Electric utilities meter large services through current transformers, and need somewhere outdoors to keep them that customers can't open. This product is a wall-hung current transformer cabinet for a three-phase, four-wire service.

The installer hangs it, cuts the cable entries and connects line and load cables. The utility then fits three bar-type transformers without disturbing those cables, and padlocks and seals the front. One padlock must secure the whole front, top and bottom included. The case is earthed and bonded to the neutral, and the bond must be removable.

The maker is a sheet-metal enclosure shop. The volume can't carry press tools or moulds made for this cabinet alone.

| Item | Target or limit |
|---|---|
| Volume | 400 a year |
| Wall space | 1,050 mm wide, 1,050 high, 400 out from the wall |
| Mass, without transformers | 120 kg |
| Wall fixing | four 3/8 in anchors |
| Service | 480Y/277 V, 60 Hz, 1,200 A continuous, 50 kA fault |
| Gaps at live metal | 25 mm of air to earth and between phases; 50 mm over surfaces between phases |
| Cables | up to four per phase at each end, 1/0 AWG to 750 kcmil |
| Bending room, terminals to roof or floor | 356 mm (four 350 kcmil copper) |
| Transformer | bar 305 mm long, up to 76 wide; M12 holes 87.3 and 131.75 mm each side of its middle; body 150 wide, 105 long |
| Front | opens 120° and lifts off; swings out at most 600 mm |
| Padlock and seal | 9.5 mm shackle; wire seal |
| Handle | turns with 70 N; takes a 200 N pull |
| Weather and tampering | Type 3R rain; no straight 3 mm wire reaches live metal |

---

## What the brief turns into

Four cables at each end of each phase need wide terminals, and their 356 mm bends at top and bottom take most of the height. The transformers must fit in what is left.

**Fault.** 50 kA gives a first peak of about 105 kA. With poles 228 mm apart, 2×10⁻⁷ × 105,000² / 0.228 = 9.7 kN per metre. Over 0.42 m of pole that is 4.1 kN, or about 2 kN at each end. I take 3 kN.

**Hand.** 200 N at 100 mm from the spindle is 20 N m. Handle, crank, rods and stops must take it.

## Cable bends and transformers in one height

The body is 914 × 914 × 305 mm. From the bus centre to roof or floor is 450.5 mm.

| Choice | Taken | Alternative | Why it loses |
|---|---|---|---|
| Transformer position | beside the lugs | in line between them | the 305 mm bar pushes the lug mouths to 188.5 mm from centre; the cabinet grows to 1,102 mm |
| Lug direction | barrels inboard, cables passing over the bolted tang | barrels outboard | mouths at 163 mm leave 287.5 mm; 356 mm needs a 1,051 mm cabinet, just over the limit |
| Front | two doors | one door | it swings out about 900 mm; two reach about 456 mm |
| Bus support | two insulating rails | separate insulators | pole spacing would depend on many fixings in a folded wall |
| Rain | overhang and gutters | door gaskets | about 5.4 m of seal would need even pressure from a few latch points |

With the barrels inboard, the mouths lie 91 mm from centre: 450.5 − 91 = 359.5 mm.

## Spacing live metal

Each phase has two copper pads, each with a lug and two M12 studs for the transformer. A removable 60 × 10 mm bar joins them until the transformer is fitted. The neutral is one unbroken 80 × 10 mm bar.

- **Between poles:** a pad reaches 136 mm to one side and 40 to the other. At 228 mm pitch, 52 mm of rail surface remains. Lug to next pad is 30 mm of air.
- **To earth:** the outer pad screws' washers end 378 mm from centre and the rail brackets start at 406.5, which leaves 28.5 mm.
- **Current:** 1,200 A in 600 mm² is 2.0 A/mm² in the primary bar, and 2.6 across a stud hole. The pads carry 0.9 over their full 1,400 mm² section.

The rails are 870 mm long and pass between the front lips, 874 mm apart, so the bus goes in as one unit.

The earth bar, 70 × 4 mm, is bolted to the back wall. 12.5% of four 750 kcmil conductors is 190 mm². A bar 50 mm wide would keep only 158 mm² across its holes; this one keeps 238, and the bonding strap, equally wide, 192 across its pair of earth bolts. The bond is removable: three nuts free the strap from the front, before the transformers go in. The wall's anchor points are embossed 6 mm, so the earth bolts' 5 mm heads clear the building.

## One handle for two doors

The left door closes first. Its stepped flange lies behind the right door over almost the full height. Turning the handle 90° swings a tongue behind that flange and drives one rod up behind the header and one down behind the sill. The crank radius is 29 mm and each rod catches 26 mm. Ramped tips draw the door in.

Two disc springs hold the handle by friction. At their highest force, 687 N, and a friction of 0.2, acting at 9 mm on the collar and 8.2 mm on the shim, the torque is 2.4 N m, or 24 N at the grip.

The hinges have upright pins. The top pin stands 6 mm higher than the others, so it is found first, and a door is free after a 31 mm lift.

## Keeping out rain and wires

The roof overhangs the doors by 4 mm. Water from the doors' top returns falls into a gutter 15 mm wide and 7.5 deep in the header, runs out at its ends into the side channels and leaves below. A threshold closes the gap between the doors and the sill. The floor drains are 2.5 mm wide.

## Pieces, materials and processes

At 400 a year, laser cutting and the press brake suit nearly all the sheet parts.

| Pieces | Material | Process and what it asks |
|---|---|---|
| Wrapper | galvanised DX51D, 2.5 mm | turret punched and folded; embosses clear of bends |
| Roof, header, floor | same, 2.5 mm | laser cut and folded; corner reliefs, laps for spot welds |
| Doors, threshold | same, 2 mm | laser cut, doors folded |
| Hinge leaves, guides, stops, brackets | same, 1.5 to 3 mm | laser cut, then curled or bent once |
| Handle, padlock eye | stainless 304 | laser cut, bent, polished after welding |
| Handle plate | stainless 304 | turret punched, embossed, folded; bush seat reamed |
| Spindle; hinge pins | stainless 304 | turned, square milled; cut from rod and pointed |
| Cam, rods | S235, zinc plated | laser cut, tips bent |
| Plate gasket; spacer | EPDM; acetal | cut from sheet; turned |
| Rails | GPO-3 | sawn channel, jig drilled |
| Pads, neutral and primary bars | copper, tinned | sawn and drilled; flat joint faces |
| Earth bar, bonding strap | copper, tinned | laser cut, strap bent |
| Lugs | 6061-T6, tinned | sawn from an extrusion, drilled and tapped |

Bought parts are the fasteners, weld studs, clinch nuts, knurled M12 studs, conical washers, disc springs, shim, plain bush, O-ring and rivets.

## Order of assembly

1. Weld studs, hinge leaves, floor, threshold, header and roof to the wrapper. Fill the floor's corner reliefs with weld. Weld the door fittings. Coat.
2. Fit brackets, earth bar and ground lugs.
3. Build the bus on its rails outside the cabinet, put it in through the front and bolt on the bonding strap.
4. Fit handle, cam and rods to the right door.
5. Hang the doors open, bolt on their earth jumpers, then close left and right.

## Check against the brief

| Target | Verdict |
|---|---|
| 400 a year | met: no press tool or mould for this cabinet alone; the two lug sections do need extrusion dies |
| Wall space | met with the doors shut: 931 wide, 914 high, 364 mm deep with handle |
| 120 kg | met: 99.5 kg; 4 mm sheet all over would add more than 30 kg and miss it |
| Anchors | met: four 11 mm holes |
| 1,200 A | to be tested for temperature rise |
| 50 kA | to be tested |
| 25 mm air, 50 mm surface | met as drawn: 28.5 and 52 mm. With every bolt at the worst side of its hole, an estimated 25.4 and 50.7; to be gauged |
| Cables | ports met: four of 27 mm per lug take 25.3 mm conductors, and their screws reach down to 1/0 AWG. Four 750 kcmil missed: there is bending room for three, and only through the sides or back |
| 356 mm bending room | met as drawn: 359.5 mm at both ends with the bus centred; its loose holes could use up the 3.5 mm to spare, so it is measured as fitted |
| Transformer | studs met, at 87.3 and 131.75 mm and beside the lugs, so the cables stay put; body room met as drawn, 110 mm between lugs for 105, but play in the lugs' holes can use up the 5 mm; a 76 mm bar has 26 mm of air only when centred, and play in its holes can use up the spare 1 mm, so both gaps are to be gauged as fitted |
| Front | met: 181°; 31 mm lift with the door part open and its jumper unbolted; 456 mm swing |
| Whole front secured | met: rods at top and bottom, tongue in the middle |
| Padlock, seal | met: 10.5 mm holes; seal slots in door and threshold |
| 70 N to turn | about 24 N from friction; to be tested with the ramps loaded |
| 200 N pull | handle holds: 200 N × 92.5 mm / 150 mm³ = 123 MPa, or 175 with the pull at its tip; spindle at its groove: 20 N m / 247 mm³ = 81 MPa, or 112; 304 yields at about 205. Crank, rods, bush, rivets, the spindle's square, the stops and their welds and the door skin to be tested |
| Rain, 3 mm wire | to be tested; the floor's corner reliefs are welded shut |

Weak spots, of which I accept only the third:

- The doors have no stay. Forcing one past its rest against the roof bends the top hinge. A gust can also swing one onto someone working at the bus, so each door must get a stay that holds it open at 120° or a little more, short of the roof, unhooks for lifting off and is too short to reach live metal when loose. That need is missed. Still to be worked out are where the stay pivots and hooks, how it folds clear of rods, sill and cables when the door shuts, and the gust force that it and the hinges must hold, with a trial.
- Sets of four cables larger than 350 kcmil copper or 500 kcmil compact aluminium must enter by the sides or back, where four 600 kcmil or three 750 is the most. Four 750 kcmil need 406 mm there, so the body must grow to 2 × (406 + 91) + 13 = 1,007 mm plus the bus's play, at the cost of a few kilograms of sheet, and the wiring label must give the taller body's limits for each way in. That need is missed. Still to be worked out are the taller walls and doors, with the rods, the hinge spacing and a sound seat for the door jumpers' studs; the earth bar and strap are already wide enough.
- The outer lugs are only about 22 mm from the brackets in a straight line; the rail stands between, and the air path round its end is at least 31 mm.
- A rail bracket is stiff when pushed toward its wall and soft when pulled, so sideways fault force rests on one end of the rail. The poles push mostly against each other through the rail; how much reaches a bracket, and whether it and the wall hold that, must be worked out before the fault test.

The model that follows has neither of the first two put right, nor is the last worked out, and I hold back its release until all three are settled.

design.py (build123d, millimetres) builds the pieces and their assembly, and ends with product, the parts list, where each made piece names the folder of its shop programs. Its other words: bodies: what moves as one, the first standing still; joins: how the copies of a body hold; joints: a tree, each at 0 in the pose drawn; after: joints that move first; holds_by: the pair that keeps a setting, or hand, or load; lifts_off: kept on by its weight, or free to be pulled out; stops: copies that meet at the end of a range; loops: pins that close a linkage; order: each copy with the way it comes from, and how far; show: about six seconds of the product at work; stands: false if it is held, hung or bolted down; mounted: what a wall, door or bench holds; set: formed after fitting; along: threaded on before the wire is fixed; carries: the load of its use; yearly: how many are made in a year; spec: the ratings, loads, sizes and flows of such a product; tools: tool points with their payload; harnesses: wires and cables with their ends, holds and runs, cut to length. Part 1 of 2:

FILE: design.py
"""Current transformer cabinet, Type 3R: two lift-off doors, three-point latch, 1200 A four-wire bus."""
from math import cos, radians, sin, tan

from build123d import *


# Sheet. Inside bend radii are one thickness, but for the handle's. The doors' outer face is y = 0, their lower edge z = 0.
BODY_T = 2.5  # 12 gauge in the nearest stock sheet
DOOR_T = 2  # 14 gauge
BODY_R, DOOR_R = 2 * BODY_T, 2 * DOOR_T  # outside bend radii
SEAM = 0.2  # folded corners keep this gap and a small bend relief

# Body
WIDTH, HEIGHT, DEPTH = 914, 914, 305
WALL = WIDTH / 2
WALL_FOOT, WALL_H = 6, 900
STRIKE = 23  # plane of the front flanges, behind which the rods catch
GUTTER, GUTTER_EDGE = 20, 3  # rain channel down each side of the opening
BACK = GUTTER_EDGE + DEPTH
ANCHOR_X, ANCHOR_Z, ANCHOR_HOLE = 762, 762, 11  # for 3/8 in wall anchors
EMBOSS_D, EMBOSS_H = 30, 6  # keep the earth studs' heads off the wall
EAVE, DRIP, SKIRT, SKIRT_LAP = 7.5, 4, 19, 41  # top: overhang at sides and front, depth of its skirts
JOGGLE_ANGLE, JOGGLE_FRONT = 30, 23  # the side skirts step in onto the walls
HEADER_LIP, HEADER_DAM = 877, 10  # underside of the gutter over the opening, and its upturned front
HEADER_FLANGE, HEADER_W = 50, 904
THRESHOLD_W, THRESHOLD_L, SEAL_SLOT, SEAL_Y = 872, 45, 16, 12
LAND_W, TOP_LAND_W = 340, 40  # the doors shut on threshold and header in the middle only, so they can't bind at the hinges
FLOOR, PAN_FLANGE, SILL = 8, 22, 41
DRAIN_L, DRAIN_W, DRAIN_IN = 20, 2.5, 25
SPOT_D, SPOT_DEEP, SPOT_Y, SPOT_PITCH, SPOTS = 6, 0.25, 38, 148, 6  # spot-weld dents, drawn as the marks that place them
SIDE_SPOT_Y, SIDE_SPOT_Z, SIDE_SPOT_PITCH, SIDE_SPOTS = 134, 879, 90, 3
HINGE_SPOT_Y, HINGE_SPOT_PITCH = 13, 52  # on the doors' returns, two to a leaf

# Doors
DOOR_H, DOOR_RETURN, DOOR_GAP = 892, 19, 5
MID = DOOR_H / 2
MEET_FROM, MEET_TO, MEET_NOTCH = 29, 877, 2  # the returns at the meeting edges
MEET_CLEAR = 1.5  # behind their first bend they pass under the header
FOOT_GAP = 2  # below the returns the left door's face runs on, and keeps out a 2.5 probe
STEP_REACH = 19  # the left door's flange behind the right door
SLOT_X, SLOT_Z, SLOT_L, SLOT_H = 146, 8.5, 25, 5
DOOR_SWING = 181  # right back, until the return meets the top's skirt

# Hinges
LEAF_T, LEAF_W, HINGE_L, HINGE_PITCH = 1.5, 20, 64, 315
PIN_D, PIN_POINT, SOCKET_BORE, CURL = 5, 2, 5.5, 300
PIN_L, LEAD_PIN_L = 57, 63  # the top pin is found first as a door is hung
HINGE_X, HINGE_Y = WALL + LEAF_T + PIN_D / 2, 24
HINGE_Z = [MID + k * HINGE_PITCH for k in (-1, 0, 1)]
DOOR_EDGE = HINGE_X - SOCKET_BORE / 2 + DOOR_T

# Handle
HANDLE_X, HANDLE_OUT, HANDLE_TURN = 63, 50, 90
HANDLE_W, HANDLE_T, HANDLE_CORNER = 25, 6, 5
HANDLE_UP, HANDLE_DOWN, HANDLE_R, HANDLE_TIP = 34, 113, 24, 9
HANDLE_TOP_BEND, HANDLE_END_BEND = 85, 65
PLATE_T, PLATE_R, PLATE_RISE, PLATE_DROP, PLATE_FOOT = 2.5, 26, 15, 46, 17
PLATE_TAB, PLATE_TAB_TIP = 32, 11
BOSS_D, BOSS_H = 30, 5
GASKET_T, GASKET_SEATED, GASKET_RIM, GASKET_GRIP = 2, 1.7, 0.5, 0.4  # 40 Shore A, drawn free; the rivets squeeze it 15%
RIVET_CIRCLE, RIVET_ANGLES, RIVET_HOLE = 28, (90, 135, 270), 4.9
EYE_W, EYE_DROP, EYE_LEG, EYE_REACH = 24, 52, 22, 30
PADLOCK_D, PADLOCK_OUT = 10.5, 24  # for a 3/8 in shackle
EYE_SLOT = 15  # takes the shackle with the handle 3 degrees off plumb
BUSH_D, BUSH_BORE, BUSH_L, BUSH_FLANGE, BUSH_T = 18, 16, 12, 24, 1
BOSS_TOP = GASKET_SEATED + PLATE_T + BOSS_H
NECK_D, COLLAR_D, COLLAR_L = 15, 20, 2

# Latch
PLAY, LATCH_PLAY = 0.3, 0.6  # in cut holes; between folded, welded and coated faces
M5_WASHER, M8_WASHER, M10_WASHER, M12_WASHER = 1, 1.6, 2, 2.5  # thicknesses
WIDE_WASHER, END_WASHER, LOCK_WASHER, SHIM = 3, 2, 2, 1
BUS_WASHER, CONE_WASHER, EARTH_WASHER, EARTH_CONE = 6, 3, 4, 2.5
ROD_W, ROD_T, ROD_UP, ROD_DOWN = 18, 6, 412, 386  # from the pivot to the start of the ramp
ROD_FACE = STRIKE + LATCH_PLAY
CAM_T, CAM_W, CRANK = 4, 24, 29
TONGUE, TONGUE_W, RAMP, RAMP_ANGLE, TIP_R = 53, 20, 17, 20, 3
CAM_BACK = ROD_FACE - M8_WASHER
CAM_FACE = CAM_BACK - CAM_T
SPINDLE_D, SQUARE, SQUARE_L = 15.95, 11, 3.6
SPINDLE_M, SPINDLE_END, RELIEF_D, RELIEF_L = 10, 39, 7.8, 2.5
GROOVE_D, GROOVE_W, GROOVE_OUT = 13.6, 2, 4  # squeezes a 13 x 1.5 O-ring 20% in the bush
DISC_D, DISC_BORE, DISC_T, DISC_H = 31.5, 16.3, 0.8, 1.35  # 1.85 free: the pair presses 600 N and takes up 0.6 each way
SPACER_D, SPACER_BORE = 30, 16.5
SPACER_L = CAM_FACE - 2 * DISC_H - SHIM - DOOR_T
PIVOT_D, PIVOT_L, PIVOT_M = 8, 10, 6
ANGLE_FOOT, GUIDE_W, GUIDE_BACK = 22, 32, 32  # GUIDE_BACK: from the ramp
STOP_L, STOP_DROP = 80, 45

# Earth jumpers from the side walls to the doors, too low and too short to reach the bus
BOND_M, BOND_X, BOND_Y, BOND_Z, BOND_L = 6, 410, 60, 195, 290
FLANGE_NUT_H, RING_T = 6, 1
RING_SEAT = M8_WASHER + FLANGE_NUT_H  # each ring lies between two nuts, clear of the paint

# Bus: its pieces lie about a pole's middle, with x across, y along the cables and z toward the doors
BUS_Y, BUS_Z, POLE_PITCH = 200, (FLOOR + HEIGHT) / 2, 228
POLES = [(k - 1.5) * POLE_PITCH for k in range(4)]  # neutral, then the three phases
PAD_T, PAD_FROM, PAD_TO, PAD_REACH, NEUTRAL_W = 10, 70, 210, 136, 80
LINK_W, LINK_T, LINK_L = 60, 10, 305  # primary bar, the length of an ANSI C12.11 bar-type CT
NEMA_PITCH, NEMA_HOLE, BUS_M, BUS_BOLT_L = 44.45, 14.3, 12, 50  # NEMA CC 1 pads: four holes for a lug, two for a CT
CT_X, CT_STUD = -102, 87.3  # beside the lugs, with room for a bar 76 wide and a body 150 wide and 105 long
CT_STUDS = [(CT_X, CT_STUD), (CT_X, CT_STUD + NEMA_PITCH)]
KNURL_HOLE, KNURL_L = 12.5, 8
VOLT_TAP, NEUTRAL_TAP, VOLT_M = (CT_X, 170), (-30, 40), 5  # the neutral's is clear of the bonding strap
RAIL_AT, RAIL_L, RAIL_W, RAIL_H, RAIL_T = 199, 870, 60, 30, 6
RAIL_M, RAIL_HOLE, RAIL_BOLT_X, LOOSE_HOLE = 8, 9, 423, 11  # loose holes take up the folded shell's errors; live metal stays 25 from earth
PAD_MOUNTS, NEUTRAL_MOUNTS = [(-114, RAIL_AT), (22, RAIL_AT)], [(-22, RAIL_AT), (22, RAIL_AT)]
BRACKET_W, BRACKET_ARM, BRACKET_LEG, BRACKET_STUDS, CLINCH_HOLE = 44, 48, 78, (36, 62), 10.5
BRACKET_T, BRACKET_Y = 3, BUS_Y + PAD_T + RAIL_T

# Lugs have four ports for 1/0 AWG to 750 kcmil. Their barrels stand inboard and the cables come in over the tang,
# which leaves 359 to roof and floor. NEC 312.6 asks 356 for 1200 A as 4 x 350 kcmil copper or 4 x 500 compact aluminium
# through roof or floor, and as much for 4 x 600 or 3 x 750 through the sides or back
LUG_AT, LUG_CORNER = 106, 0.8
LUG = dict(width=124, toe=57, heel=15, end=51, tang=12, height=74, ports=4, port=27, port_z=40, port_pitch=30, screw=20, screw_l=40,
           hole=NEMA_HOLE, bolts=[(s * NEMA_PITCH / 2, y) for y in (0, -NEMA_PITCH) for s in (-1, 1)])
LUG_HOLES = [(x, LUG_AT - y) for x, y in LUG["bolts"]]

# Earth bar on the back wall, with a lug at each end for four wires to 250 kcmil and a strap to the neutral
EARTH_W, EARTH_T, EARTH_X = 70, 4, -270
EARTH_M, EARTH_SQUARE, EARTH_HOLE, EARTH_PITCH, GROUND_AT = 10, 10.5, 11, 26, 214
GROUND_LUG = dict(width=96, toe=39, heel=15, end=39, tang=6, height=36, ports=4, port=16, port_z=15, port_pitch=23, screw=12, screw_l=20,
                  hole=EARTH_HOLE, bolts=[(0, 0), (0, -EARTH_PITCH)])
GROUND_HOLES, STRAP_HOLES = [(x, GROUND_AT + y) for x, y in GROUND_LUG["bolts"]], [(0, EARTH_PITCH / 2)]
STRAP_LAP, STRAP_WEB, STRAP_TOE = 20, 49, 16

UP = (Align.CENTER, Align.CENTER, Align.MIN)
DOWN = (Align.CENTER, Align.CENTER, Align.MAX)


def toward(point, length, angle):
    return point[0] + length * cos(radians(angle)), point[1] + length * sin(radians(angle))


def bent(t, *points, r=None):
    """Section of sheet t thick that lies to the left of the path, with inside radius r."""
    r, path = r or t, [Vector(point) for point in points]
    left = [Vector(0, 0, 1).cross(b - a).normalized() for a, b in zip(path, path[1:])]
    turns = list(zip(left[:1] + left, left + left[-1:]))
    other = [p + (a + b) * t / (1 + a.dot(b)) for p, (a, b) in zip(path, turns)]
    with BuildSketch(mode=Mode.PRIVATE) as section:
        Polygon(*path, *other[::-1], align=None)
        for p, q, (a, b) in list(zip(path, other, turns))[1:-1]:
            for corner, radius in zip((p, q) if a.cross(b).Z < 0 else (q, p), (r, r + t)):
                fillet(section.vertices().sort_by_distance(corner)[0], radius)
    return section.sketch


def block(x, y, z):
    """A box between two limits on each axis."""
    low, high = Vector(*map(min, (x, y, z))), Vector(*map(max, (x, y, z)))
    return Pos(low) * Solid.make_box(*(high - low))


def both_ends(points):
    """Points at the line end of a pole, then their mirror images at the load end."""
    return [(x, s * y) for s in (1, -1) for x, y in points]


def rivet_places():
    return [toward((0, 0), RIVET_CIRCLE, angle) for angle in RIVET_ANGLES]


def emboss(plane, d, h, t, hole):
    """Raises a pierced round boss with 45 degree walls from the sheet's face on this plane."""
    with BuildPart(mode=Mode.PRIVATE) as boss:
        Cone(d / 2 + h, d / 2, h, align=UP)
        fillet(boss.edges().sort_by(Axis.Z)[-1], t / 2)
    with BuildPart(mode=Mode.PRIVATE) as hollow:
        add(Pos(0, 0, -t) * boss.part)
        Cylinder(hole / 2, 2 * h)
    return plane * boss.part, plane * hollow.part


# Shell

def make_wrapper(pierced=True):
    lip = WALL - GUTTER
    side = [(lip, GUTTER_EDGE), (lip, STRIKE + BODY_T), (WALL - BODY_T, STRIKE + BODY_T), (WALL - BODY_T, BACK - BODY_T)]
    with BuildPart() as wrapper:
        with BuildSketch():
            add(bent(BODY_T, *[(-x, y) for x, y in side], *side[::-1]))
        extrude(amount=WALL_H)
        notch = lip + BODY_R + BODY_T / 2  # the header's gutter runs out into the side gutters
        add(block((-notch, notch), (0, STRIKE + BODY_T), (HEADER_LIP - WALL_FOOT, WALL_H)), mode=Mode.SUBTRACT)
        for place in GridLocations(ANCHOR_X, ANCHOR_Z, 2, 2).local_locations if pierced else []:
            plane = Plane((place.position.X, BACK, WALL_H / 2 + place.position.Y), z_dir=(0, 1, 0))
            boss, hollow = emboss(plane, EMBOSS_D, EMBOSS_H, BODY_T, ANCHOR_HOLE)
            add(boss)
            add(hollow, mode=Mode.SUBTRACT)
        if pierced:
            with BuildSketch(Plane.XZ.offset(-BACK)):
                with Locations((EARTH_X, BUS_Z - WALL_FOOT)), Locations(*both_ends(GROUND_HOLES + STRAP_HOLES)):
                    Rectangle(EARTH_SQUARE, EARTH_SQUARE)
            extrude(amount=BODY_T, mode=Mode.SUBTRACT)
    return wrapper.part


def make_top():
    edge, lap, rear = WALL + EAVE, WALL + BODY_T, BACK + BODY_T
    knee = SKIRT + BODY_R * tan(radians(JOGGLE_ANGLE / 2))
    side = [(lap, -SKIRT_LAP), (lap, -knee - (edge - lap) / tan(radians(JOGGLE_ANGLE))), (edge, -knee), (edge, 0)]
    with BuildPart() as top:
        with BuildSketch(Plane.XZ.offset(DRIP - BODY_R)):
            add(bent(BODY_T, *side, *[(-x, z) for x, z in side[::-1]]))
        extrude(amount=-(rear + DRIP - 2 * BODY_R))
        add(block((-edge, edge), (-DRIP, JOGGLE_FRONT), (-SKIRT_LAP, -SKIRT)), mode=Mode.SUBTRACT)
        with BuildSketch(Plane.YZ):
            add(bent(BODY_T, (rear, -SKIRT_LAP), (rear, 0), (-DRIP, 0), (-DRIP, -SKIRT)))
        extrude(amount=edge - BODY_R, both=True)
        add(block((-edge, edge), (-DRIP, BODY_T - DRIP), (-SKIRT, -BODY_R)))  # ears close the corners
        for s in (-1, 1):
            add(block((s * edge, s * (edge - BODY_T)), (BODY_T - DRIP + SEAM, rear), (-SKIRT, -BODY_R)))
        with Locations((0, SPOT_Y, 0)), GridLocations(SPOT_PITCH, 0, SPOTS, 1):
            Cylinder(SPOT_D / 2, 2 * SPOT_DEEP, mode=Mode.SUBTRACT)
        with Locations(*[Plane.YZ.offset(s * lap) for s in (-1, 1)]), Locations((SIDE_SPOT_Y, SIDE_SPOT_Z - HEIGHT)):
            with GridLocations(SIDE_SPOT_PITCH, 0, SIDE_SPOTS, 1):
                Cylinder(SPOT_D / 2, 2 * SPOT_DEEP, mode=Mode.SUBTRACT)
    return top.part


def make_header():
    """The upper strike, and a gutter that catches what runs off the doors' top returns."""
    web, dam, height = STRIKE - BODY_T, GUTTER_EDGE + BODY_T, HEIGHT - BODY_T - HEADER_LIP
    with BuildPart() as header:
        with BuildSketch(Plane.YZ):
            add(bent(BODY_T, (HEADER_FLANGE, height), (web, height), (web, BODY_T), (dam, BODY_T), (dam, HEADER_DAM)))
        extrude(amount=HEADER_W / 2, both=True)
    return header.part


def make_bottom():
    side, rear, front = WALL - BODY_T, BACK - BODY_T, STRIKE + BODY_R
    with BuildPart() as bottom:
        with BuildSketch(Plane.XZ.offset(-front)):
            add(bent(BODY_T, (-side, PAN_FLANGE), (-side, 0), (side, 0), (side, PAN_FLANGE)))
        extrude(amount=front - rear + BODY_R)
        with BuildSketch(Plane.YZ):
            add(bent(BODY_T, (front, 0), (rear, 0), (rear, PAN_FLANGE)))
        extrude(amount=side - BODY_R, both=True)
        with BuildSketch(Plane.YZ):  # the sill, which is the lower strike
            add(bent(BODY_T, (STRIKE - BODY_T, SILL - FLOOR), (STRIKE - BODY_T, 0), (front, 0)))
        extrude(amount=WALL - GUTTER - SEAM, both=True)
        add(block((BODY_T - side, side - BODY_T), (rear - BODY_T, rear), (BODY_R, PAN_FLANGE)))  # ears close the corners
        for s in (-1, 1):
            add(block((s * side, s * (side - BODY_T)), (front, rear - BODY_T - SEAM), (BODY_R, PAN_FLANGE)))
        with BuildSketch():
            with Locations(*[(s * (side - DRAIN_IN), rear - DRAIN_IN) for s in (-1, 1)]):
                SlotOverall(DRAIN_L, DRAIN_W)
        extrude(amount=BODY_T, mode=Mode.SUBTRACT)
    return bottom.part


def make_threshold():
    """Closes the gap between sill and doors. A seal wire runs straight in by the door's slot, slanting down through this one."""
    with BuildPart() as threshold:
        with BuildSketch():
            with Locations((0, GUTTER_EDGE)):
                RectangleRounded(THRESHOLD_W, THRESHOLD_L, 2, align=(Align.CENTER, Align.MIN))
            with Locations((0, DOOR_T)):
                Rectangle(LAND_W, DOOR_T, align=(Align.CENTER, Align.MIN))
            with Locations((SLOT_X, SEAL_Y)):
                SlotOverall(SEAL_SLOT, DOOR_T, rotation=90, mode=Mode.SUBTRACT)
        extrude(amount=-DOOR_T)
    return threshold.part


# Doors and hinges

def door_pan(*meeting_edge):
    """A door that reaches from the cabinet's middle toward +x; meeting_edge is the path of its inner return."""
    inner = DOOR_GAP / 2
    with BuildPart(mode=Mode.PRIVATE) as pan:
        with BuildSketch():
            add(bent(DOOR_T, (inner, 0), (DOOR_EDGE, 0), (DOOR_EDGE, DOOR_RETURN)))
        extrude(amount=DOOR_H - DOOR_R)  # the corner is left open, so that the return passes under the joggle
        with Locations(Plane.YZ.offset(DOOR_EDGE)), Locations(*[(HINGE_SPOT_Y, z) for z in HINGE_Z]), GridLocations(0, HINGE_SPOT_PITCH, 1, 2):
            Cylinder(SPOT_D / 2, 2 * SPOT_DEEP, mode=Mode.SUBTRACT)
        with BuildSketch(Plane.YZ.offset(inner)):
            add(bent(DOOR_T, (DOOR_RETURN, DOOR_H), (0, DOOR_H), (0, MID)))
        extrude(amount=DOOR_EDGE - DOOR_R - inner)
        add(block((HANDLE_X - TOP_LAND_W / 2, HANDLE_X + TOP_LAND_W / 2), (DOOR_RETURN, STRIKE - BODY_T), (DOOR_H - DOOR_T, DOOR_H)))
        add(block((0, inner + MEET_NOTCH), (0, DOOR_RETURN), (MEET_TO, DOOR_H)), mode=Mode.SUBTRACT)
        add(block((0, inner + DOOR_R), (0, DOOR_T), (MEET_FROM, MEET_TO)), mode=Mode.SUBTRACT)
        with BuildSketch(Plane.XZ):  # bend reliefs
            with Locations((inner, MEET_FROM - DOOR_T / 2), (inner, MEET_TO + DOOR_T / 2)):
                SlotOverall(2 * (DOOR_R + DOOR_T), DOOR_T)
        extrude(amount=-DOOR_T, mode=Mode.SUBTRACT)
        with BuildSketch(Plane.XY.offset(MEET_FROM)):
            add(bent(DOOR_T, *meeting_edge, (inner, 0), (HANDLE_X, 0)))
        extrude(amount=MEET_TO - MEET_FROM)
        add(block((-STEP_REACH, inner + DOOR_T), (DOOR_R, STRIKE), (HEADER_LIP - MEET_CLEAR, MEET_TO)), mode=Mode.SUBTRACT)
    return pan.part


def make_left_door():
    step = CAM_FACE - LATCH_PLAY - DOOR_T
    with BuildPart() as door:
        add(door_pan((-STEP_REACH, step), (DOOR_GAP / 2, step)))
        add(block((FOOT_GAP - DOOR_GAP / 2, DOOR_GAP / 2), (0, DOOR_T), (0, MEET_FROM - DOOR_T)))
        mirror(about=Plane.YZ, mode=Mode.REPLACE)
    return door.part


def make_right_door():
    with BuildPart() as door:
        add(door_pan((DOOR_GAP / 2, CAM_FACE - 2 * LATCH_PLAY - DOOR_T)))
        with BuildSketch(Plane.XZ):
            with Locations((SLOT_X, SLOT_Z)):
                Rectangle(SLOT_L, SLOT_H)
            with Locations((HANDLE_X, MID)):
                Circle((BUSH_D + PLAY) / 2)
                with Locations(*rivet_places()):
                    Circle(RIVET_HOLE / 2)
        extrude(amount=-DOOR_T, mode=Mode.SUBTRACT)
    return door.part


def hinge_leaf(bore, left=False):
    """Knuckle below, as on the body; the door's leaf is fitted upside down."""
    leaf_x = (-bore / 2 - LEAF_T, -bore / 2)
    with BuildPart() as leaf:
        with BuildSketch(Plane.XZ):
            with Locations((-bore / 2, 0)):
                Rectangle(LEAF_T, HINGE_L / 2, align=Align.MAX)
        revolve(axis=Axis.Z, revolution_arc=CURL)
        add(block(leaf_x, (0, LEAF_W), (-HINGE_L / 2, 0)))
        add(block(leaf_x, (SOCKET_BORE / 2 + LEAF_T + 1, LEAF_W), (0, HINGE_L / 2)))
        if left:
            mirror(about=Plane.YZ, mode=Mode.REPLACE)
    return leaf.part


def make_left_pin_leaf():
    return hinge_leaf(PIN_D, left=True)


def make_right_pin_leaf():
    return hinge_leaf(PIN_D)


def make_left_socket_leaf():
    return hinge_leaf(SOCKET_BORE, left=True)


def make_right_socket_leaf():
    return hinge_leaf(SOCKET_BORE)


def make_hinge_pin(length=PIN_L):
    with BuildPart() as pin:
        Cylinder(PIN_D / 2, length, align=UP)
        chamfer(pin.edges().filter_by(GeomType.CIRCLE), PIN_POINT)  # a point above, room for the weld below
    return pin.part


def make_lead_pin():
    return make_hinge_pin(LEAD_PIN_L)


# Handle and latch: z along the spindle, out of the door

def plate_outline(foot):
    with BuildSketch(mode=Mode.PRIVATE) as outline:
        with BuildLine():
            side = [(PLATE_R, PLATE_RISE), (PLATE_R, 0), (PLATE_FOOT, 2 * PLATE_T - PLATE_DROP), (PLATE_FOOT, foot)]
            Polyline(*side, *[(-x, y) for x, y in side[::-1]])
            CenterArc((0, PLATE_RISE), PLATE_R, 0, 180)
        make_face()
    return outline.sketch


def make_handle_plate(embossed=True):
    radius = 2 * PLATE_T
    with BuildPart() as plate:
        with BuildSketch():
            add(plate_outline(-PLATE_DROP))
            with Locations(*rivet_places()):
                Circle(RIVET_HOLE / 2, mode=Mode.SUBTRACT)
        extrude(amount=PLATE_T)
        split(bisect_by=Plane.XZ.offset(PLATE_DROP - radius), keep=Keep.BOTTOM)
        revolve(plate.faces().sort_by(Axis.Y)[0], Axis((0, radius - PLATE_DROP, radius), (-1, 0, 0)), 90)
        with BuildSketch(Plane.XZ.offset(PLATE_DROP)):  # padlock tab
            Polygon((-PLATE_FOOT, radius), (PLATE_FOOT, radius), (PLATE_TAB_TIP, PLATE_TAB), (-PLATE_TAB_TIP, PLATE_TAB), align=None)
            with Locations((0, PADLOCK_OUT - GASKET_SEATED)):
                Circle(PADLOCK_D / 2, mode=Mode.SUBTRACT)
        extrude(amount=-PLATE_T)
        if embossed:
            boss, hollow = emboss(Plane.XY.offset(PLATE_T), BOSS_D, BOSS_H, PLATE_T, BUSH_D)
            add(boss)
            add(hollow, mode=Mode.SUBTRACT)
    return plate.part


def make_plate_gasket():
    with BuildPart() as gasket:
        with BuildSketch():
            add(plate_outline(-PLATE_DROP))
            offset(amount=GASKET_RIM, kind=Kind.INTERSECTION)
            Circle((BUSH_D - GASKET_GRIP) / 2, mode=Mode.SUBTRACT)  # tight round the bush and the rivets
            with Locations(*rivet_places()):
                Circle((RIVET_HOLE - GASKET_GRIP) / 2, mode=Mode.SUBTRACT)
        extrude(amount=GASKET_T)
    return gasket.part


def make_handle():
    upper, lower = (HANDLE_R * tan(radians(angle / 2)) for angle in (HANDLE_TOP_BEND, HANDLE_END_BEND))
    top, end = (HANDLE_UP + upper, 0), (-HANDLE_DOWN - lower, 0)
    tips = toward(top, upper + HANDLE_TIP, -HANDLE_TOP_BEND), toward(end, lower + HANDLE_TIP, 180 + HANDLE_END_BEND)
    with BuildPart() as handle:
        with BuildSketch(Plane.YZ):
            add(bent(HANDLE_T, tips[0], top, end, tips[1], r=HANDLE_R - HANDLE_T))
        extrude(amount=HANDLE_W / 2, both=True)
        fillet(handle.edges().sort_by(SortBy.LENGTH)[:4], HANDLE_CORNER)
    return handle.part


def make_padlock_eye():
    with BuildPart() as eye:
        with BuildSketch(Plane.YZ):
            add(bent(PLATE_T, (EYE_LEG, 0), (0, 0), (0, -EYE_REACH)))
        extrude(amount=EYE_W / 2, both=True)
        fillet(eye.edges().filter_by(Axis.Y).group_by(Axis.Z)[0], 2)
        with BuildSketch(Plane.XZ):
            with Locations((0, PADLOCK_OUT - HANDLE_OUT + HANDLE_T)):
                SlotOverall(EYE_SLOT, PADLOCK_D)
        extrude(amount=-PLATE_T, mode=Mode.SUBTRACT)
    return eye.part


def make_spindle():
    collar, seat = BOSS_TOP + BUSH_T, -CAM_FACE - SQUARE_L
    flare, end = (COLLAR_D - NECK_D) / 2, HANDLE_OUT - HANDLE_T
    profile = [(0, end), (NECK_D, end), (NECK_D, collar + COLLAR_L + flare), (COLLAR_D, collar + COLLAR_L), (COLLAR_D, collar),
               (SPINDLE_D, collar), (SPINDLE_D, seat + 0.5), (SPINDLE_D - 1, seat), (RELIEF_D, seat), (RELIEF_D, seat - RELIEF_L),
               (SPINDLE_M, seat - RELIEF_L), (SPINDLE_M, 1 - SPINDLE_END), (SPINDLE_M - 2, -SPINDLE_END), (0, -SPINDLE_END)]
    with BuildPart() as spindle:
        with BuildSketch(Plane.XZ):
            Polygon(*[(d / 2, z) for d, z in profile[::-1]], align=None)
            with Locations((GROOVE_D / 2, GROOVE_OUT)):
                Rectangle(GROOVE_W, GROOVE_W, align=(Align.MIN, Align.CENTER), mode=Mode.SUBTRACT)
        revolve(axis=Axis.Z)
        with BuildSketch(Plane.XY.offset(seat)):  # square drive for the cam
            Circle(COLLAR_D / 2)
            Rectangle(SQUARE, SQUARE, mode=Mode.SUBTRACT)
        extrude(amount=SQUARE_L, mode=Mode.SUBTRACT)
    return spindle.part


def make_spacer():
    with BuildPart() as spacer:
        Cylinder(SPACER_D / 2, SPACER_L, align=UP)
        Hole(SPACER_BORE / 2)
    return spacer.part


def tip_corners(strip, axis):
    return strip.faces().sort_by(axis)[-1].edges().sort_by(SortBy.LENGTH)[:2]


def make_cam():
    """A crank bar for the two rods, and a tongue whose bent tip rides up behind the left door."""
    with BuildPart() as cam:
        with BuildSketch(Plane.XZ):
            add(bent(CAM_T, (0, 0), (-TONGUE, 0), toward((-TONGUE, 0), RAMP, 180 + RAMP_ANGLE)))
        extrude(amount=TONGUE_W / 2, both=True)
        fillet(tip_corners(cam, -Axis.X), TIP_R)
        with BuildSketch():
            SlotCenterToCenter(2 * CRANK, CAM_W, rotation=90)
        extrude(amount=-CAM_T)
        with BuildSketch():
            Rectangle(SQUARE + PLAY, SQUARE + PLAY)
            with GridLocations(0, 2 * CRANK, 1, 2):
                Circle((PIVOT_M + PLAY) / 2)
        extrude(amount=-CAM_T, mode=Mode.SUBTRACT)
    return cam.part


def make_rod(length):
    with BuildPart() as rod:
        with BuildSketch(Plane.YZ):
            add(bent(ROD_T, toward((length, 0), RAMP, -RAMP_ANGLE), (length, 0), (0, 0)))
        extrude(amount=ROD_W / 2, both=True)
        fillet(tip_corners(rod, Axis.Y), TIP_R)
        Cylinder(ROD_W / 2, ROD_T, align=DOWN)
        Hole((PIVOT_D + PLAY) / 2)
    return rod.part


def make_upper_rod():
    return make_rod(ROD_UP)


def make_lower_rod():
    return make_rod(ROD_DOWN)


def door_angle(height, length):
    """An angle with its foot on the door's inner face."""
    with BuildPart(mode=Mode.PRIVATE) as angle:
        with BuildSketch(Plane.YZ):
            add(bent(BODY_T, (0, -height), (0, 0), (-ANGLE_FOOT, 0)))
        extrude(amount=length / 2, both=True)
    return angle.part


def make_rod_guide():
    rod = ROD_FACE + ROD_T / 2 - DOOR_T
    with BuildPart() as guide:
        add(door_angle(rod + 1.5 * ROD_T, GUIDE_W))
        with BuildSketch(Plane.XZ):
            with Locations((0, -rod)):
                Rectangle(ROD_W + 1, ROD_T + LATCH_PLAY)  # the rod rocks as the crank turns
        extrude(amount=BODY_T, mode=Mode.SUBTRACT)
    return guide.part


def make_cam_stop():
    """Struck on its end: the upper one by the crank bar when latched, the lower one by the tongue when free."""
    return door_angle(CAM_BACK - DOOR_T, STOP_L)


# Bus

def make_phase_pad():
    """Drawn for the line end; the load end's is turned over."""
    with BuildPart() as pad:
        add(block((-PAD_REACH, NEUTRAL_W / 2), (PAD_FROM, PAD_TO), (-PAD_T, 0)))
        for points, d in ((LUG_HOLES, NEMA_HOLE), (CT_STUDS, KNURL_HOLE), (PAD_MOUNTS, RAIL_M), ([VOLT_TAP], VOLT_M)):
            with Locations(*points):
                Hole(d / 2)
    return pad.part


def make_neutral_bar():
    with BuildPart() as bar:
        Box(NEUTRAL_W, 2 * PAD_TO, PAD_T, align=DOWN)
        Hole(KNURL_HOLE / 2)
        for points, d in ((both_ends(LUG_HOLES), NEMA_HOLE), (both_ends(NEUTRAL_MOUNTS), RAIL_M), ([NEUTRAL_TAP], VOLT_M)):
            with Locations(*points):
                Hole(d / 2)
    return bar.part


def make_primary_bar():
    """Links the pads until a bar-type CT takes its place on the same studs, or carries a CT that clamps itself on a 60 x 10 bar."""
    with BuildPart() as bar:
        Box(LINK_W, LINK_L, LINK_T, align=UP)
        with Locations(*[(0, y) for _, y in both_ends(CT_STUDS)]):
            Hole(NEMA_HOLE / 2)
    return bar.part


def make_earth_bar():
    with BuildPart() as bar:
        with BuildSketch():
            RectangleRounded(EARTH_W, 2 * (GROUND_AT + GROUND_LUG["end"]), 2)
            with Locations(*both_ends(GROUND_HOLES + STRAP_HOLES)):
                Rectangle(EARTH_SQUARE, EARTH_SQUARE, mode=Mode.SUBTRACT)
        extrude(amount=EARTH_T)
    return bar.part


def make_bonding_strap():
    """Bonds the case to the neutral (NEC 250.92). It is unbolted from the front where the cabinet follows the service disconnect."""
    foot, studs = BACK - BODY_T - 2 * EARTH_T - BUS_Y, EARTH_X - POLES[0]
    with BuildPart() as strap:
        with BuildSketch():
            add(bent(EARTH_T, (-STRAP_LAP, -EARTH_T), (STRAP_WEB, -EARTH_T), (STRAP_WEB, foot), (studs + STRAP_TOE, foot)))
        extrude(amount=EARTH_W / 2, both=True)
        with Locations(Plane.XZ):
            Hole(NEMA_HOLE / 2)
            with Locations((studs, 0)), Locations(*both_ends(STRAP_HOLES)):
                Hole(EARTH_HOLE / 2)
    return strap.part


def lug_section(toe, heel, end, tang, height):
    return [(-toe, 0), (end, 0), (end, height), (heel, height), (heel, tang), (-toe, tang)]


def lug_body(width, toe, heel, end, tang, height, hole, bolts, ports, port, port_z, port_pitch, screw, screw_l):
    with BuildPart() as lug:
        with BuildSketch(Plane.YZ) as section:
            Polygon(*lug_section(toe, heel, end, tang, height), align=None)
            fillet(section.vertices(), LUG_CORNER)
        extrude(amount=width / 2, both=True)
        with Locations(*bolts):
            Hole(hole / 2)
        with Locations(Plane.XZ.offset(-end)), Locations((0, port_z)), GridLocations(port_pitch, 0, ports, 1):
            Hole(port / 2)
        with Locations((0, (heel + end) / 2, height)), GridLocations(port_pitch, 0, ports, 1):
            Hole(screw / 2, height - port_z)
    return lug.part


def make_lug():
    return lug_body(**LUG)


def make_ground_lug():
    return lug_body(**GROUND_LUG)


RAIL_HOLES = [(POLES[0] + x, 0) for x, _ in NEUTRAL_MOUNTS] + [(pole + x, 0) for pole in POLES[1:] for x, _ in PAD_MOUNTS]
RAIL_ENDS = [(-RAIL_BOLT_X, 0), (RAIL_BOLT_X, 0)]


def make_rail():
    with BuildPart() as rail:
        with BuildSketch(Plane.YZ):
            Rectangle(RAIL_W, RAIL_H, align=(Align.CENTER, Align.MIN))
            with Locations((0, RAIL_T)):
                Rectangle(RAIL_W - 2 * RAIL_T, RAIL_H, align=(Align.CENTER, Align.MIN), mode=Mode.SUBTRACT)
        extrude(amount=RAIL_L / 2, both=True)
        with Locations(*RAIL_HOLES):
            Hole(RAIL_HOLE / 2)
        with Locations(*RAIL_ENDS):
            Hole(LOOSE_HOLE / 2)
    return rail.part


def make_rail_bracket():
    with BuildPart() as bracket:
        with BuildSketch():
            add(bent(BRACKET_T, (-BRACKET_ARM, 0), (0, 0), (0, BRACKET_LEG)))
        extrude(amount=BRACKET_W / 2, both=True)
        with Locations(Plane.XZ), Locations((RAIL_BOLT_X - WALL + BODY_T, 0)):
            Hole(CLINCH_HOLE / 2)
        with Locations(Plane.YZ), Locations(*[(y, 0) for y in BRACKET_STUDS]):
            Hole(LOOSE_HOLE / 2)
    return bracket.part


# Standard parts

def make_washer(bore, outside, t):
    with BuildPart() as washer:
        Cylinder(outside / 2, t, align=UP)
        Hole(bore / 2)
    return washer.part


def make_bolt(d, length, flats, head):
    with BuildPart() as bolt:
        with BuildSketch():
            RegularPolygon(flats / 2, 6, major_radius=False)
        extrude(amount=head)
        Cylinder(d / 2, length, align=DOWN)
    return bolt.part


def make_nut(d, flats, height, over_insert=0):
    with BuildPart() as nut:
        with BuildSketch():
            RegularPolygon(flats / 2, 6, major_radius=False)
        extrude(amount=height)
        if over_insert:
            Cylinder(0.45 * flats, over_insert, align=UP)
        Hole(d / 2)
    return nut.part


def make_set_screw(d, length):
    with BuildPart() as screw:
        Cylinder(d / 2, length, align=DOWN)
        chamfer(screw.edges().filter_by(GeomType.CIRCLE), 0.6)
        with BuildSketch():
            RegularPolygon(d / 4, 6, major_radius=False)
        extrude(amount=-0.39 * length, mode=Mode.SUBTRACT)
    return screw.part


def make_voltage_screw():
    with BuildPart() as screw:
        Cylinder(4.75, 3.7, align=UP)
        fillet(screw.edges().sort_by(Axis.Z)[-1], 2)
        Cylinder(VOLT_M / 2, 10, align=DOWN)
        with BuildSketch(Plane.XY.offset(3.7)):
            Rectangle(4.8, 1)
            Rectangle(1, 4.8)
        extrude(amount=-2.5, mode=Mode.SUBTRACT)
    return screw.part


def make_pivot_screw():
    with BuildPart() as screw:
        with BuildSketch(Plane.XZ):
            Polygon((0, -11), (PIVOT_M / 2, -11), (PIVOT_M / 2, -2.6), (2.3, -2.6), (2.3, 0), (PIVOT_D / 2, 0), (PIVOT_D / 2, PIVOT_L),
                    (6.5, PIVOT_L), (6.5, PIVOT_L + 5.5), (0, PIVOT_L + 5.5), align=None)
        revolve(axis=Axis.Z)
        with BuildSketch(screw.faces().sort_by(Axis.Z)[-1]):
            RegularPolygon(2, 6, major_radius=False)
        extrude(amount=-3.3, mode=Mode.SUBTRACT)
    return screw.part


def make_flange_nut():
    with BuildPart() as nut:  # without the teeth under its flange
        add(make_nut(6, 10, FLANGE_NUT_H))
        add(make_washer(6, 14.2, 1.1))
    return nut.part


def make_lock_washer():
    with BuildPart() as washer:  # pressed flat
        add(make_washer(8.1, 14.8, LOCK_WASHER))
        Box(8, 0.5, 2 * LOCK_WASHER, align=(Align.MIN, Align.CENTER, Align.CENTER), mode=Mode.SUBTRACT)
    return washer.part


def make_disc_spring():
    with BuildPart() as disc:
        with BuildSketch(Plane.XZ):
            Polygon((DISC_D / 2, 0), (DISC_D / 2, DISC_T), (DISC_BORE / 2, DISC_H), (DISC_BORE / 2, DISC_H - DISC_T), align=None)
        revolve(axis=Axis.Z)
    return disc.part


def make_o_ring(bore, cord):
    with BuildPart() as ring:
        Torus((bore + cord) / 2, cord / 2)
    return ring.part


def make_weld_stud(d, length, flange):
    with BuildPart() as stud:
        Cylinder(flange / 2, 1, align=UP)
        chamfer(stud.edges().group_by(Axis.Z)[-1], 0.25)
        Cylinder(0.45 * d, 2, align=UP)
        with Locations((0, 0, 2)):
            Cylinder(d / 2, length - 2, align=UP)
        chamfer(stud.edges().group_by(Axis.Z)[-1], 0.1 * d)
    return stud.part


def make_knurled_stud():
    with BuildPart() as stud:
        Cylinder(12, 5, align=UP)
        Cylinder((KNURL_HOLE + 0.05) / 2, KNURL_L, align=DOWN)  # 12.9 over the ribs, drawn as pressed in
        Cylinder(BUS_M / 2, BUS_BOLT_L, align=DOWN)
        chamfer(stud.edges().sort_by(Axis.Z)[0], 1)
    return stud.part


def make_carriage_bolt():
    with BuildPart() as bolt:
        with Locations((0, 0, 5 - 16.9)):
            Sphere(16.9)
        split(bisect_by=Plane.XY)
        Box(EARTH_M, EARTH_M, 6, align=DOWN)
        Cylinder(0.45 * EARTH_M, 9, align=DOWN)
        with Locations((0, 0, -9)):
            Cylinder(EARTH_M / 2, 26, align=DOWN)
        chamfer(bolt.edges().sort_by(Axis.Z)[0], 0.9)
    return bolt.part


def make_clinch_nut():
    with BuildPart() as nut:
        Cylinder(6.35, 5.5, align=UP)
        Cylinder(CLINCH_HOLE / 2, 2.2, align=DOWN)
        Hole(RAIL_M / 2)
    return nut.part


def make_bush():
    with BuildPart() as bush:
        Cylinder(BUSH_FLANGE / 2, BUSH_T, align=UP)
        Cylinder(BUSH_D / 2, BUSH_L - BUSH_T, align=DOWN)
        Hole(BUSH_BORE / 2)
    return bush.part


def make_rivet():
    grip = PLATE_T + GASKET_SEATED + DOOR_T
    with BuildPart() as rivet:
        with BuildSketch(Plane.XZ):
            with BuildLine():
                Polyline((4.75, 0.4), (4.75, 0), (2.4, 0), (2.4, -grip), (3.5, -grip), (3.5, -grip - 2.5), (2.4, -grip - 4.8),
                         (0, -grip - 4.8), (0, -4), (1.5, -4), (1.5, 1.6))
                RadiusArc((1.5, 1.6), (4.75, 0.4), 8)
            make_face()
        revolve(axis=Axis.Z)
    return rivet.part


# Places

def at_handle(y, x=0, z=0, turn=0):
    """On the spindle's axis or beside it, y behind the door's face, with z out of the door."""
    return Location((HANDLE_X + x, y, MID + z), (90, 0, turn))


def on(places, points, z=0, flip=False):
    return [place * Location((x, y, z), (180 * flip, 0, 0)) for place in places for x, y in points]


def set_screws(places, lug):
    """Run in until they just enter the ports."""
    row = [((k - (lug["ports"] - 1) / 2) * lug["port_pitch"], (lug["heel"] + lug["end"]) / 2) for k in range(lug["ports"])]
    return on(places, row, lug["port_z"] + lug["port"] / 3 + lug["screw_l"])

LEFT_HINGES, RIGHT_HINGES = ([Location((s * HINGE_X, HINGE_Y, z)) for z in HINGE_Z] for s in (-1, 1))
POLE_PLACES = [Location((x, BUS_Y, BUS_Z), (90, 0, 0)) for x in POLES]
NEUTRAL, PHASES = POLE_PLACES[:1], POLE_PLACES[1:]
PAD_PLACES = [pole * end for pole in PHASES for end in (Location(), Location((0, 0, -PAD_T), (180, 0, 0)))]  # line, then load
LUG_PLACES = [pole * Rot(0, 0, turn) * Pos(0, -LUG_AT) for pole in POLE_PLACES for turn in (180, 0)]
LUG_BOLTS = on(POLE_PLACES, both_ends(LUG_HOLES), LUG["tang"])
JOINTS = [*on(POLE_PLACES, both_ends(LUG_HOLES), -PAD_T, flip=True), *on(PHASES, both_ends(CT_STUDS), LINK_T), *on(NEUTRAL, [(0, 0)], EARTH_T)]
PAD_SCREWS = [place for poles, mounts in ((NEUTRAL, NEUTRAL_MOUNTS), (PHASES, PAD_MOUNTS))
              for place in on(poles, both_ends(mounts), -PAD_T - RAIL_T, flip=True)]
VOLT_TAPS = on(NEUTRAL, [NEUTRAL_TAP]) + on(PHASES, [VOLT_TAP])
RAIL_Z = (BUS_Z + RAIL_AT, BUS_Z - RAIL_AT)
BRACKETS = [Location((s * (WALL - BODY_T), BRACKET_Y, z), (0, 90 - 90 * s, 0)) for s in (-1, 1) for z in RAIL_Z]
RAIL_BOLT_PLACES = [Location((s * RAIL_BOLT_X, BRACKET_Y - RAIL_T, z), (90, 0, 0)) for s in (-1, 1) for z in RAIL_Z]
BRACKET_STUD_PLACES = [bracket * Location((0, y, 0), (0, -90, 0)) for bracket in BRACKETS for y in BRACKET_STUDS]
STUD_SEATS = on(BRACKET_STUD_PLACES, [(0, 0)], BRACKET_T)
EARTH = Location((EARTH_X, BACK - BODY_T, BUS_Z), (90, 0, 0))
GROUND_PLACES = [EARTH * Rot(0, 0, turn) * Pos(0, GROUND_AT, EARTH_T) for turn in (0, 180)]
EARTH_JOINTS = on(GROUND_PLACES, GROUND_LUG["bolts"], GROUND_LUG["tang"]) + on([EARTH], both_ends(STRAP_HOLES), 2 * EARTH_T)
BONDS = [*[Location((s * (WALL - BODY_T), BOND_Y, BOND_Z), (0, -90 * s, 0)) for s in (-1, 1)],  # walls, then doors
         *[Location((s * BOND_X, DOOR_T, BOND_Z), (-90, 0, 0)) for s in (-1, 1)]]
PIVOTS = on([at_handle(CAM_BACK)], [(0, CRANK), (0, -CRANK)], flip=True)

if __name__ == "__main__":
    pin, guide, rivet = make_hinge_pin(), make_rod_guide(), make_rivet()
    pad, primary_bar, lug, rail, bracket = make_phase_pad(), make_primary_bar(), make_lug(), make_rail(), make_rail_bracket()
    pivot_screw, flange_nut, volt_screw, disc = make_pivot_screw(), make_flange_nut(), make_voltage_screw(), make_disc_spring()
    cam_stop, stud, bond_stud = make_cam_stop(), make_weld_stud(RAIL_M, 20, 9), make_weld_stud(BOND_M, 20, 7.5)
    bus_bolt, bus_nut, m8_nut = make_bolt(BUS_M, BUS_BOLT_L, 18, 7.5), make_nut(12, 18, 10.8), make_nut(8, 13, 6.8, 9.2)
    m8_bolt, knurled_stud, carriage_bolt = make_bolt(8, 20, 13, 5.3), make_knurled_stud(), make_carriage_bolt()
    lug_screw, ground_screw = (make_set_screw(size["screw"], size["screw_l"]) for size in (LUG, GROUND_LUG))
    m5_washer, m8_washer, m12_washer = make_washer(5.3, 10, M5_WASHER), make_washer(8.4, 16, M8_WASHER), make_washer(13, 24, M12_WASHER)
    bus_washer, cone_washer = make_washer(13, 30, BUS_WASHER), make_washer(13, 29, CONE_WASHER)  # cones are drawn flat
    rail_washer, lock_washer = make_washer(9, 28, WIDE_WASHER), make_lock_washer()
    assembly = Compound(children=[
        Location((0, 0, WALL_FOOT)) * make_wrapper(),  # Wrapper-1
        Location((0, 0, HEIGHT)) * make_top(),  # Top-1
        Location((0, 0, HEADER_LIP)) * make_header(),  # Header-1
        Location((0, 0, FLOOR)) * make_bottom(),  # Bottom-1
        Location((0, 0, FLOOR)) * make_threshold(),  # Threshold-1
        Location() * make_left_door(),  # Left door-1
        Location() * make_right_door(),  # Right door-1
        *[place * make_left_pin_leaf() for place in LEFT_HINGES],  # Left pin leaf
        *[place * make_right_pin_leaf() for place in RIGHT_HINGES],  # Right pin leaf
        *[place * Rot(180, 0, 0) * make_left_socket_leaf() for place in LEFT_HINGES],  # Left socket leaf
        *[place * Rot(180, 0, 0) * make_right_socket_leaf() for place in RIGHT_HINGES],  # Right socket leaf
        *[place * Pos(0, 0, -HINGE_L / 2) * pin for place in LEFT_HINGES[:2] + RIGHT_HINGES[:2]],  # Hinge pin
        *[place * Pos(0, 0, -HINGE_L / 2) * make_lead_pin() for place in (LEFT_HINGES[2], RIGHT_HINGES[2])],  # Lead pin
        at_handle(0) * make_plate_gasket(),  # Plate gasket-1
        at_handle(-GASKET_SEATED) * make_handle_plate(),  # Handle plate-1
        *[at_handle(-GASKET_SEATED - PLATE_T, x, z) * rivet for x, z in rivet_places()],  # Rivet
        at_handle(-BOSS_TOP) * make_bush(),  # Bush-1
        at_handle(-HANDLE_OUT) * make_handle(),  # Handle-1
        at_handle(HANDLE_T - HANDLE_OUT, z=-EYE_DROP) * make_padlock_eye(),  # Padlock eye-1
        at_handle(0) * make_spindle(),  # Spindle-1
        at_handle(-GROOVE_OUT) * make_o_ring(13, 1.5),  # O-ring-1
        at_handle(DOOR_T + SPACER_L) * make_spacer(),  # Spacer-1
        at_handle(DOOR_T + SPACER_L + SHIM) * make_washer(16, 22, SHIM),  # Shim-1
        *[at_handle(CAM_FACE - DISC_H) * Rot(turn, 0, 0) * disc for turn in (0, 180)],  # Disc spring
        at_handle(CAM_FACE) * make_cam(),  # Cam-1
        at_handle(CAM_BACK + M10_WASHER) * make_washer(10.5, 20, M10_WASHER),  # Spindle washer-1
        at_handle(CAM_BACK + M10_WASHER) * Rot(180, 0, 0) * make_nut(10, 16, 8.4, 11.4),  # Spindle nut-1
        at_handle(ROD_FACE, z=CRANK) * make_upper_rod(),  # Upper rod-1
        at_handle(ROD_FACE, z=-CRANK, turn=180) * make_lower_rod(),  # Lower rod-1
        *[place * pivot_screw for place in PIVOTS],  # Pivot screw
        *[place * Pos(0, 0, z) * m8_washer for z in (0, PIVOT_L - M8_WASHER) for place in PIVOTS],  # Pivot washer
        *[place * flange_nut for place in on(PIVOTS, [(0, 0)], -CAM_T, flip=True)],  # Pivot nut
        at_handle(DOOR_T, z=CRANK + ROD_UP - GUIDE_BACK) * guide,  # Rod guide-1
        at_handle(DOOR_T, z=GUIDE_BACK - CRANK - ROD_DOWN, turn=180) * guide,  # Rod guide-2
        at_handle(DOOR_T, (CAM_W + STOP_L) / 2, CRANK - BODY_T, 180) * cam_stop,  # Cam stop-1
        at_handle(DOOR_T, (TONGUE_W + STOP_L) / 2, -STOP_DROP) * cam_stop,  # Cam stop-2
        *[place * bond_stud for place in BONDS],  # Bond stud
        *[place * m8_washer for place in BONDS],  # Bond washer
        *[place * Pos(0, 0, M8_WASHER) * flange_nut for place in BONDS],  # Seat nut
        *[place * Pos(0, 0, RING_SEAT + RING_T) * flange_nut for place in BONDS],  # Bond nut
        *[place * stud for place in BRACKET_STUD_PLACES],  # Weld stud
        *[place * bracket for place in BRACKETS],  # Rail bracket
        *[place * m8_washer for place in STUD_SEATS],  # Stud washer
        *[place * Pos(0, 0, M8_WASHER) * m8_nut for place in STUD_SEATS],  # Stud nut
        *[place * carriage_bolt for place in on([EARTH], both_ends(GROUND_HOLES + STRAP_HOLES), -BODY_T, flip=True)],  # Earth stud
        EARTH * make_earth_bar(),  # Earth bar-1
        *[place * make_ground_lug() for place in GROUND_PLACES],  # Ground lug
        *[place * ground_screw for place in set_screws(GROUND_PLACES, GROUND_LUG)],  # Ground screw
        Location((POLES[0], BUS_Y, BUS_Z)) * make_bonding_strap(),  # Bonding strap-1
        *[place * make_washer(10.5, 25, EARTH_WASHER) for place in EARTH_JOINTS],  # Earth washer
        *[place * Pos(0, 0, EARTH_WASHER) * make_washer(10.5, 23, EARTH_CONE) for place in EARTH_JOINTS],  # Earth conical washer
        *[place * Pos(0, 0, EARTH_WASHER + EARTH_CONE) * make_nut(EARTH_M, 16, 8.4) for place in EARTH_JOINTS],  # Earth nut
        *[Location((0, BUS_Y + PAD_T, z), (-90, 0, 0)) * rail for z in RAIL_Z],  # Insulating rail
        *[place * make_washer(8.4, 24, END_WASHER) for place in RAIL_BOLT_PLACES],  # End washer
        *[place * Pos(0, 0, END_WASHER + LOCK_WASHER) * m8_bolt for place in RAIL_BOLT_PLACES],  # Rail bolt
        *[place * make_clinch_nut() for place in on(RAIL_BOLT_PLACES, [(0, 0)], -RAIL_T - BRACKET_T, flip=True)],  # Rail nut
        *[place * rail_washer for place in PAD_SCREWS],  # Rail washer
        *[place * lock_washer for place in on(PAD_SCREWS, [(0, 0)], WIDE_WASHER) + on(RAIL_BOLT_PLACES, [(0, 0)], END_WASHER)],  # Lock washer
        *[place * Pos(0, 0, WIDE_WASHER + LOCK_WASHER) * m8_bolt for place in PAD_SCREWS],  # Pad screw
        NEUTRAL[0] * make_neutral_bar(),  # Neutral bar-1
        *[place * pad for place in PAD_PLACES],  # Phase pad
        *[place * Pos(CT_X, 0) * primary_bar for place in PHASES],  # Primary bar
        *[place * lug for place in LUG_PLACES],  # Lug
        *[place * lug_screw for place in set_screws(LUG_PLACES, LUG)],  # Lug screw
        *[place * m12_washer for place in LUG_BOLTS],  # Lug washer
        *[place * Pos(0, 0, M12_WASHER) * bus_bolt for place in LUG_BOLTS],  # Lug bolt
        *[place * knurled_stud for place in on(PHASES, both_ends(CT_STUDS), -PAD_T, flip=True)],  # CT stud
        *[place * knurled_stud for place in on(NEUTRAL, [(0, 0)], -PAD_T, flip=True)],  # Neutral stud
        *[place * bus_washer for place in JOINTS],  # Bus washer
        *[place * Pos(0, 0, BUS_WASHER) * cone_washer for place in JOINTS],  # Conical washer
        *[place * Pos(0, 0, BUS_WASHER + CONE_WASHER) * bus_nut for place in JOINTS],  # Bus nut
        *[place * m5_washer for place in VOLT_TAPS],  # Voltage washer
        *[place * Pos(0, 0, M5_WASHER) * volt_screw for place in VOLT_TAPS],  # Voltage screw
    ])


def copies(name, last, first=1):
    return [f"{name}-{k}" for k in range(first, last + 1)]


def made(material, finish, *names):
    return {name: {"folder": name.lower().replace(" ", "_"), "material": material, "finish": finish} for name in names}


def put(names, way, travel):
    return {"put": [names] if isinstance(names, str) else names, "from": way, "travel": travel}


def reach(names, *moves):
    return {"put": names, "path": moves}


def thread(d, pitch, start, end, male=True):
    return [{"male": male, "d": d, "pitch": pitch, "from": [0, 0, start], "to": [0, 0, end]}]


def hang(group, s):
    return {**put(group, ABOVE, 40), "turn": {"at": [s * HINGE_X, HINGE_Y, MID], "axis": [0, 0, s], "angle": 90}}


def jumper(side, s, k):
    """Earths a door from the side wall, in a hanging loop."""
    def ring(n):
        seat = Plane(BONDS[n - 1]).offset(RING_SEAT)
        return {"on": f"Bond stud-{n}", "by": "ring M6", "at": list(seat.origin), "out": BELOW, "row": list(seat.z_dir)}

    # The door's ring goes under its nut last of all, with the door hung and open
    return {"name": f"{side} door earth", "after": f"Seat nut-{k}", "ends": {"wall": ring(k), "door": ring(k + 2)},
            "runs": [["wall", BOND_L, [s * BOND_X, BOND_Y, BOND_Z - 100], "door"]],
            "wires": [["PE", "wall.1", "door.1", "6 mm2 flex green-yellow"]]}


FRONT, REAR, ABOVE, BELOW, LEFT, RIGHT = [0, -1, 0], [0, 1, 0], [0, 0, 1], [0, 0, -1], [-1, 0, 0], [1, 0, 0]
BUS_STACK, EARTH_STACK = ("Bus washer", "Conical washer", "Bus nut"), ("Earth washer", "Earth conical washer", "Earth nut")
GREY = "#c3c6ce paint"  # ANSI 61 polyester powder
KNURLED_STUD = {"bought": "knurled press-in stud M12 x 50, head 24 x 5, ribs 12.9 x 8, class 8.8, zinc plated", "material": "steel, class 8.8",
                "finish": "zinc steel", "grams": 57, "threads": thread(BUS_M, 1.75, -PAD_T, -BUS_BOLT_L)}
FLANGE_NUT = {"bought": "serrated flange nut M6, class 8, zinc plated, DIN 6923", "material": "steel, class 8",
              "finish": "zinc steel", "grams": 3.8, "threads": thread(6, 1, 0, 6, male=False)}

product = {
    "name": "Current transformer cabinet, Type 3R",
    "yearly": 400,
    "pieces": {
        **made("galvanised steel DX51D", GREY, "Wrapper", "Top", "Header", "Bottom", "Threshold", "Left door", "Right door",
               "Left pin leaf", "Right pin leaf", "Left socket leaf", "Right socket leaf", "Rod guide", "Cam stop", "Rail bracket"),
        **made("stainless steel 304", "stainless steel", "Handle", "Handle plate", "Padlock eye", "Spindle", "Hinge pin", "Lead pin"),
        **made("mild steel S235", "zinc steel", "Cam", "Upper rod", "Lower rod"),
        **made("rubber EPDM", "black rubber", "Plate gasket"),
        **made("acetal (POM)", "black plastic", "Spacer"),
        **made("GPO-3 laminate", "#b5402e plastic", "Insulating rail"),
        **made("copper ETP", "tin", "Phase pad", "Neutral bar", "Primary bar", "Earth bar", "Bonding strap"),
        **made("aluminium 6061-T6", "tin", "Lug", "Ground lug"),
        "Rivet": {"bought": "closed-end blind rivet 4.8 x 12, dome, stainless, grip 6 to 8", "material": "stainless steel 304",
                  "finish": "stainless steel", "grams": 2.4, "set": True},
        "Bush": {"bought": "flanged plain bush 16 x 18 x 12, flange 24, plastic", "material": "filled pa6 with solid lubricant",
                 "finish": "grey plastic", "grams": 1.22},
        "O-ring": {"bought": "ORING 13x1.5", "material": "rubber EPDM"},
        "Shim": {"bought": "shim ring 16 x 22 x 1, steel, DIN 988", "material": "spring steel", "finish": "steel", "grams": 1.4},
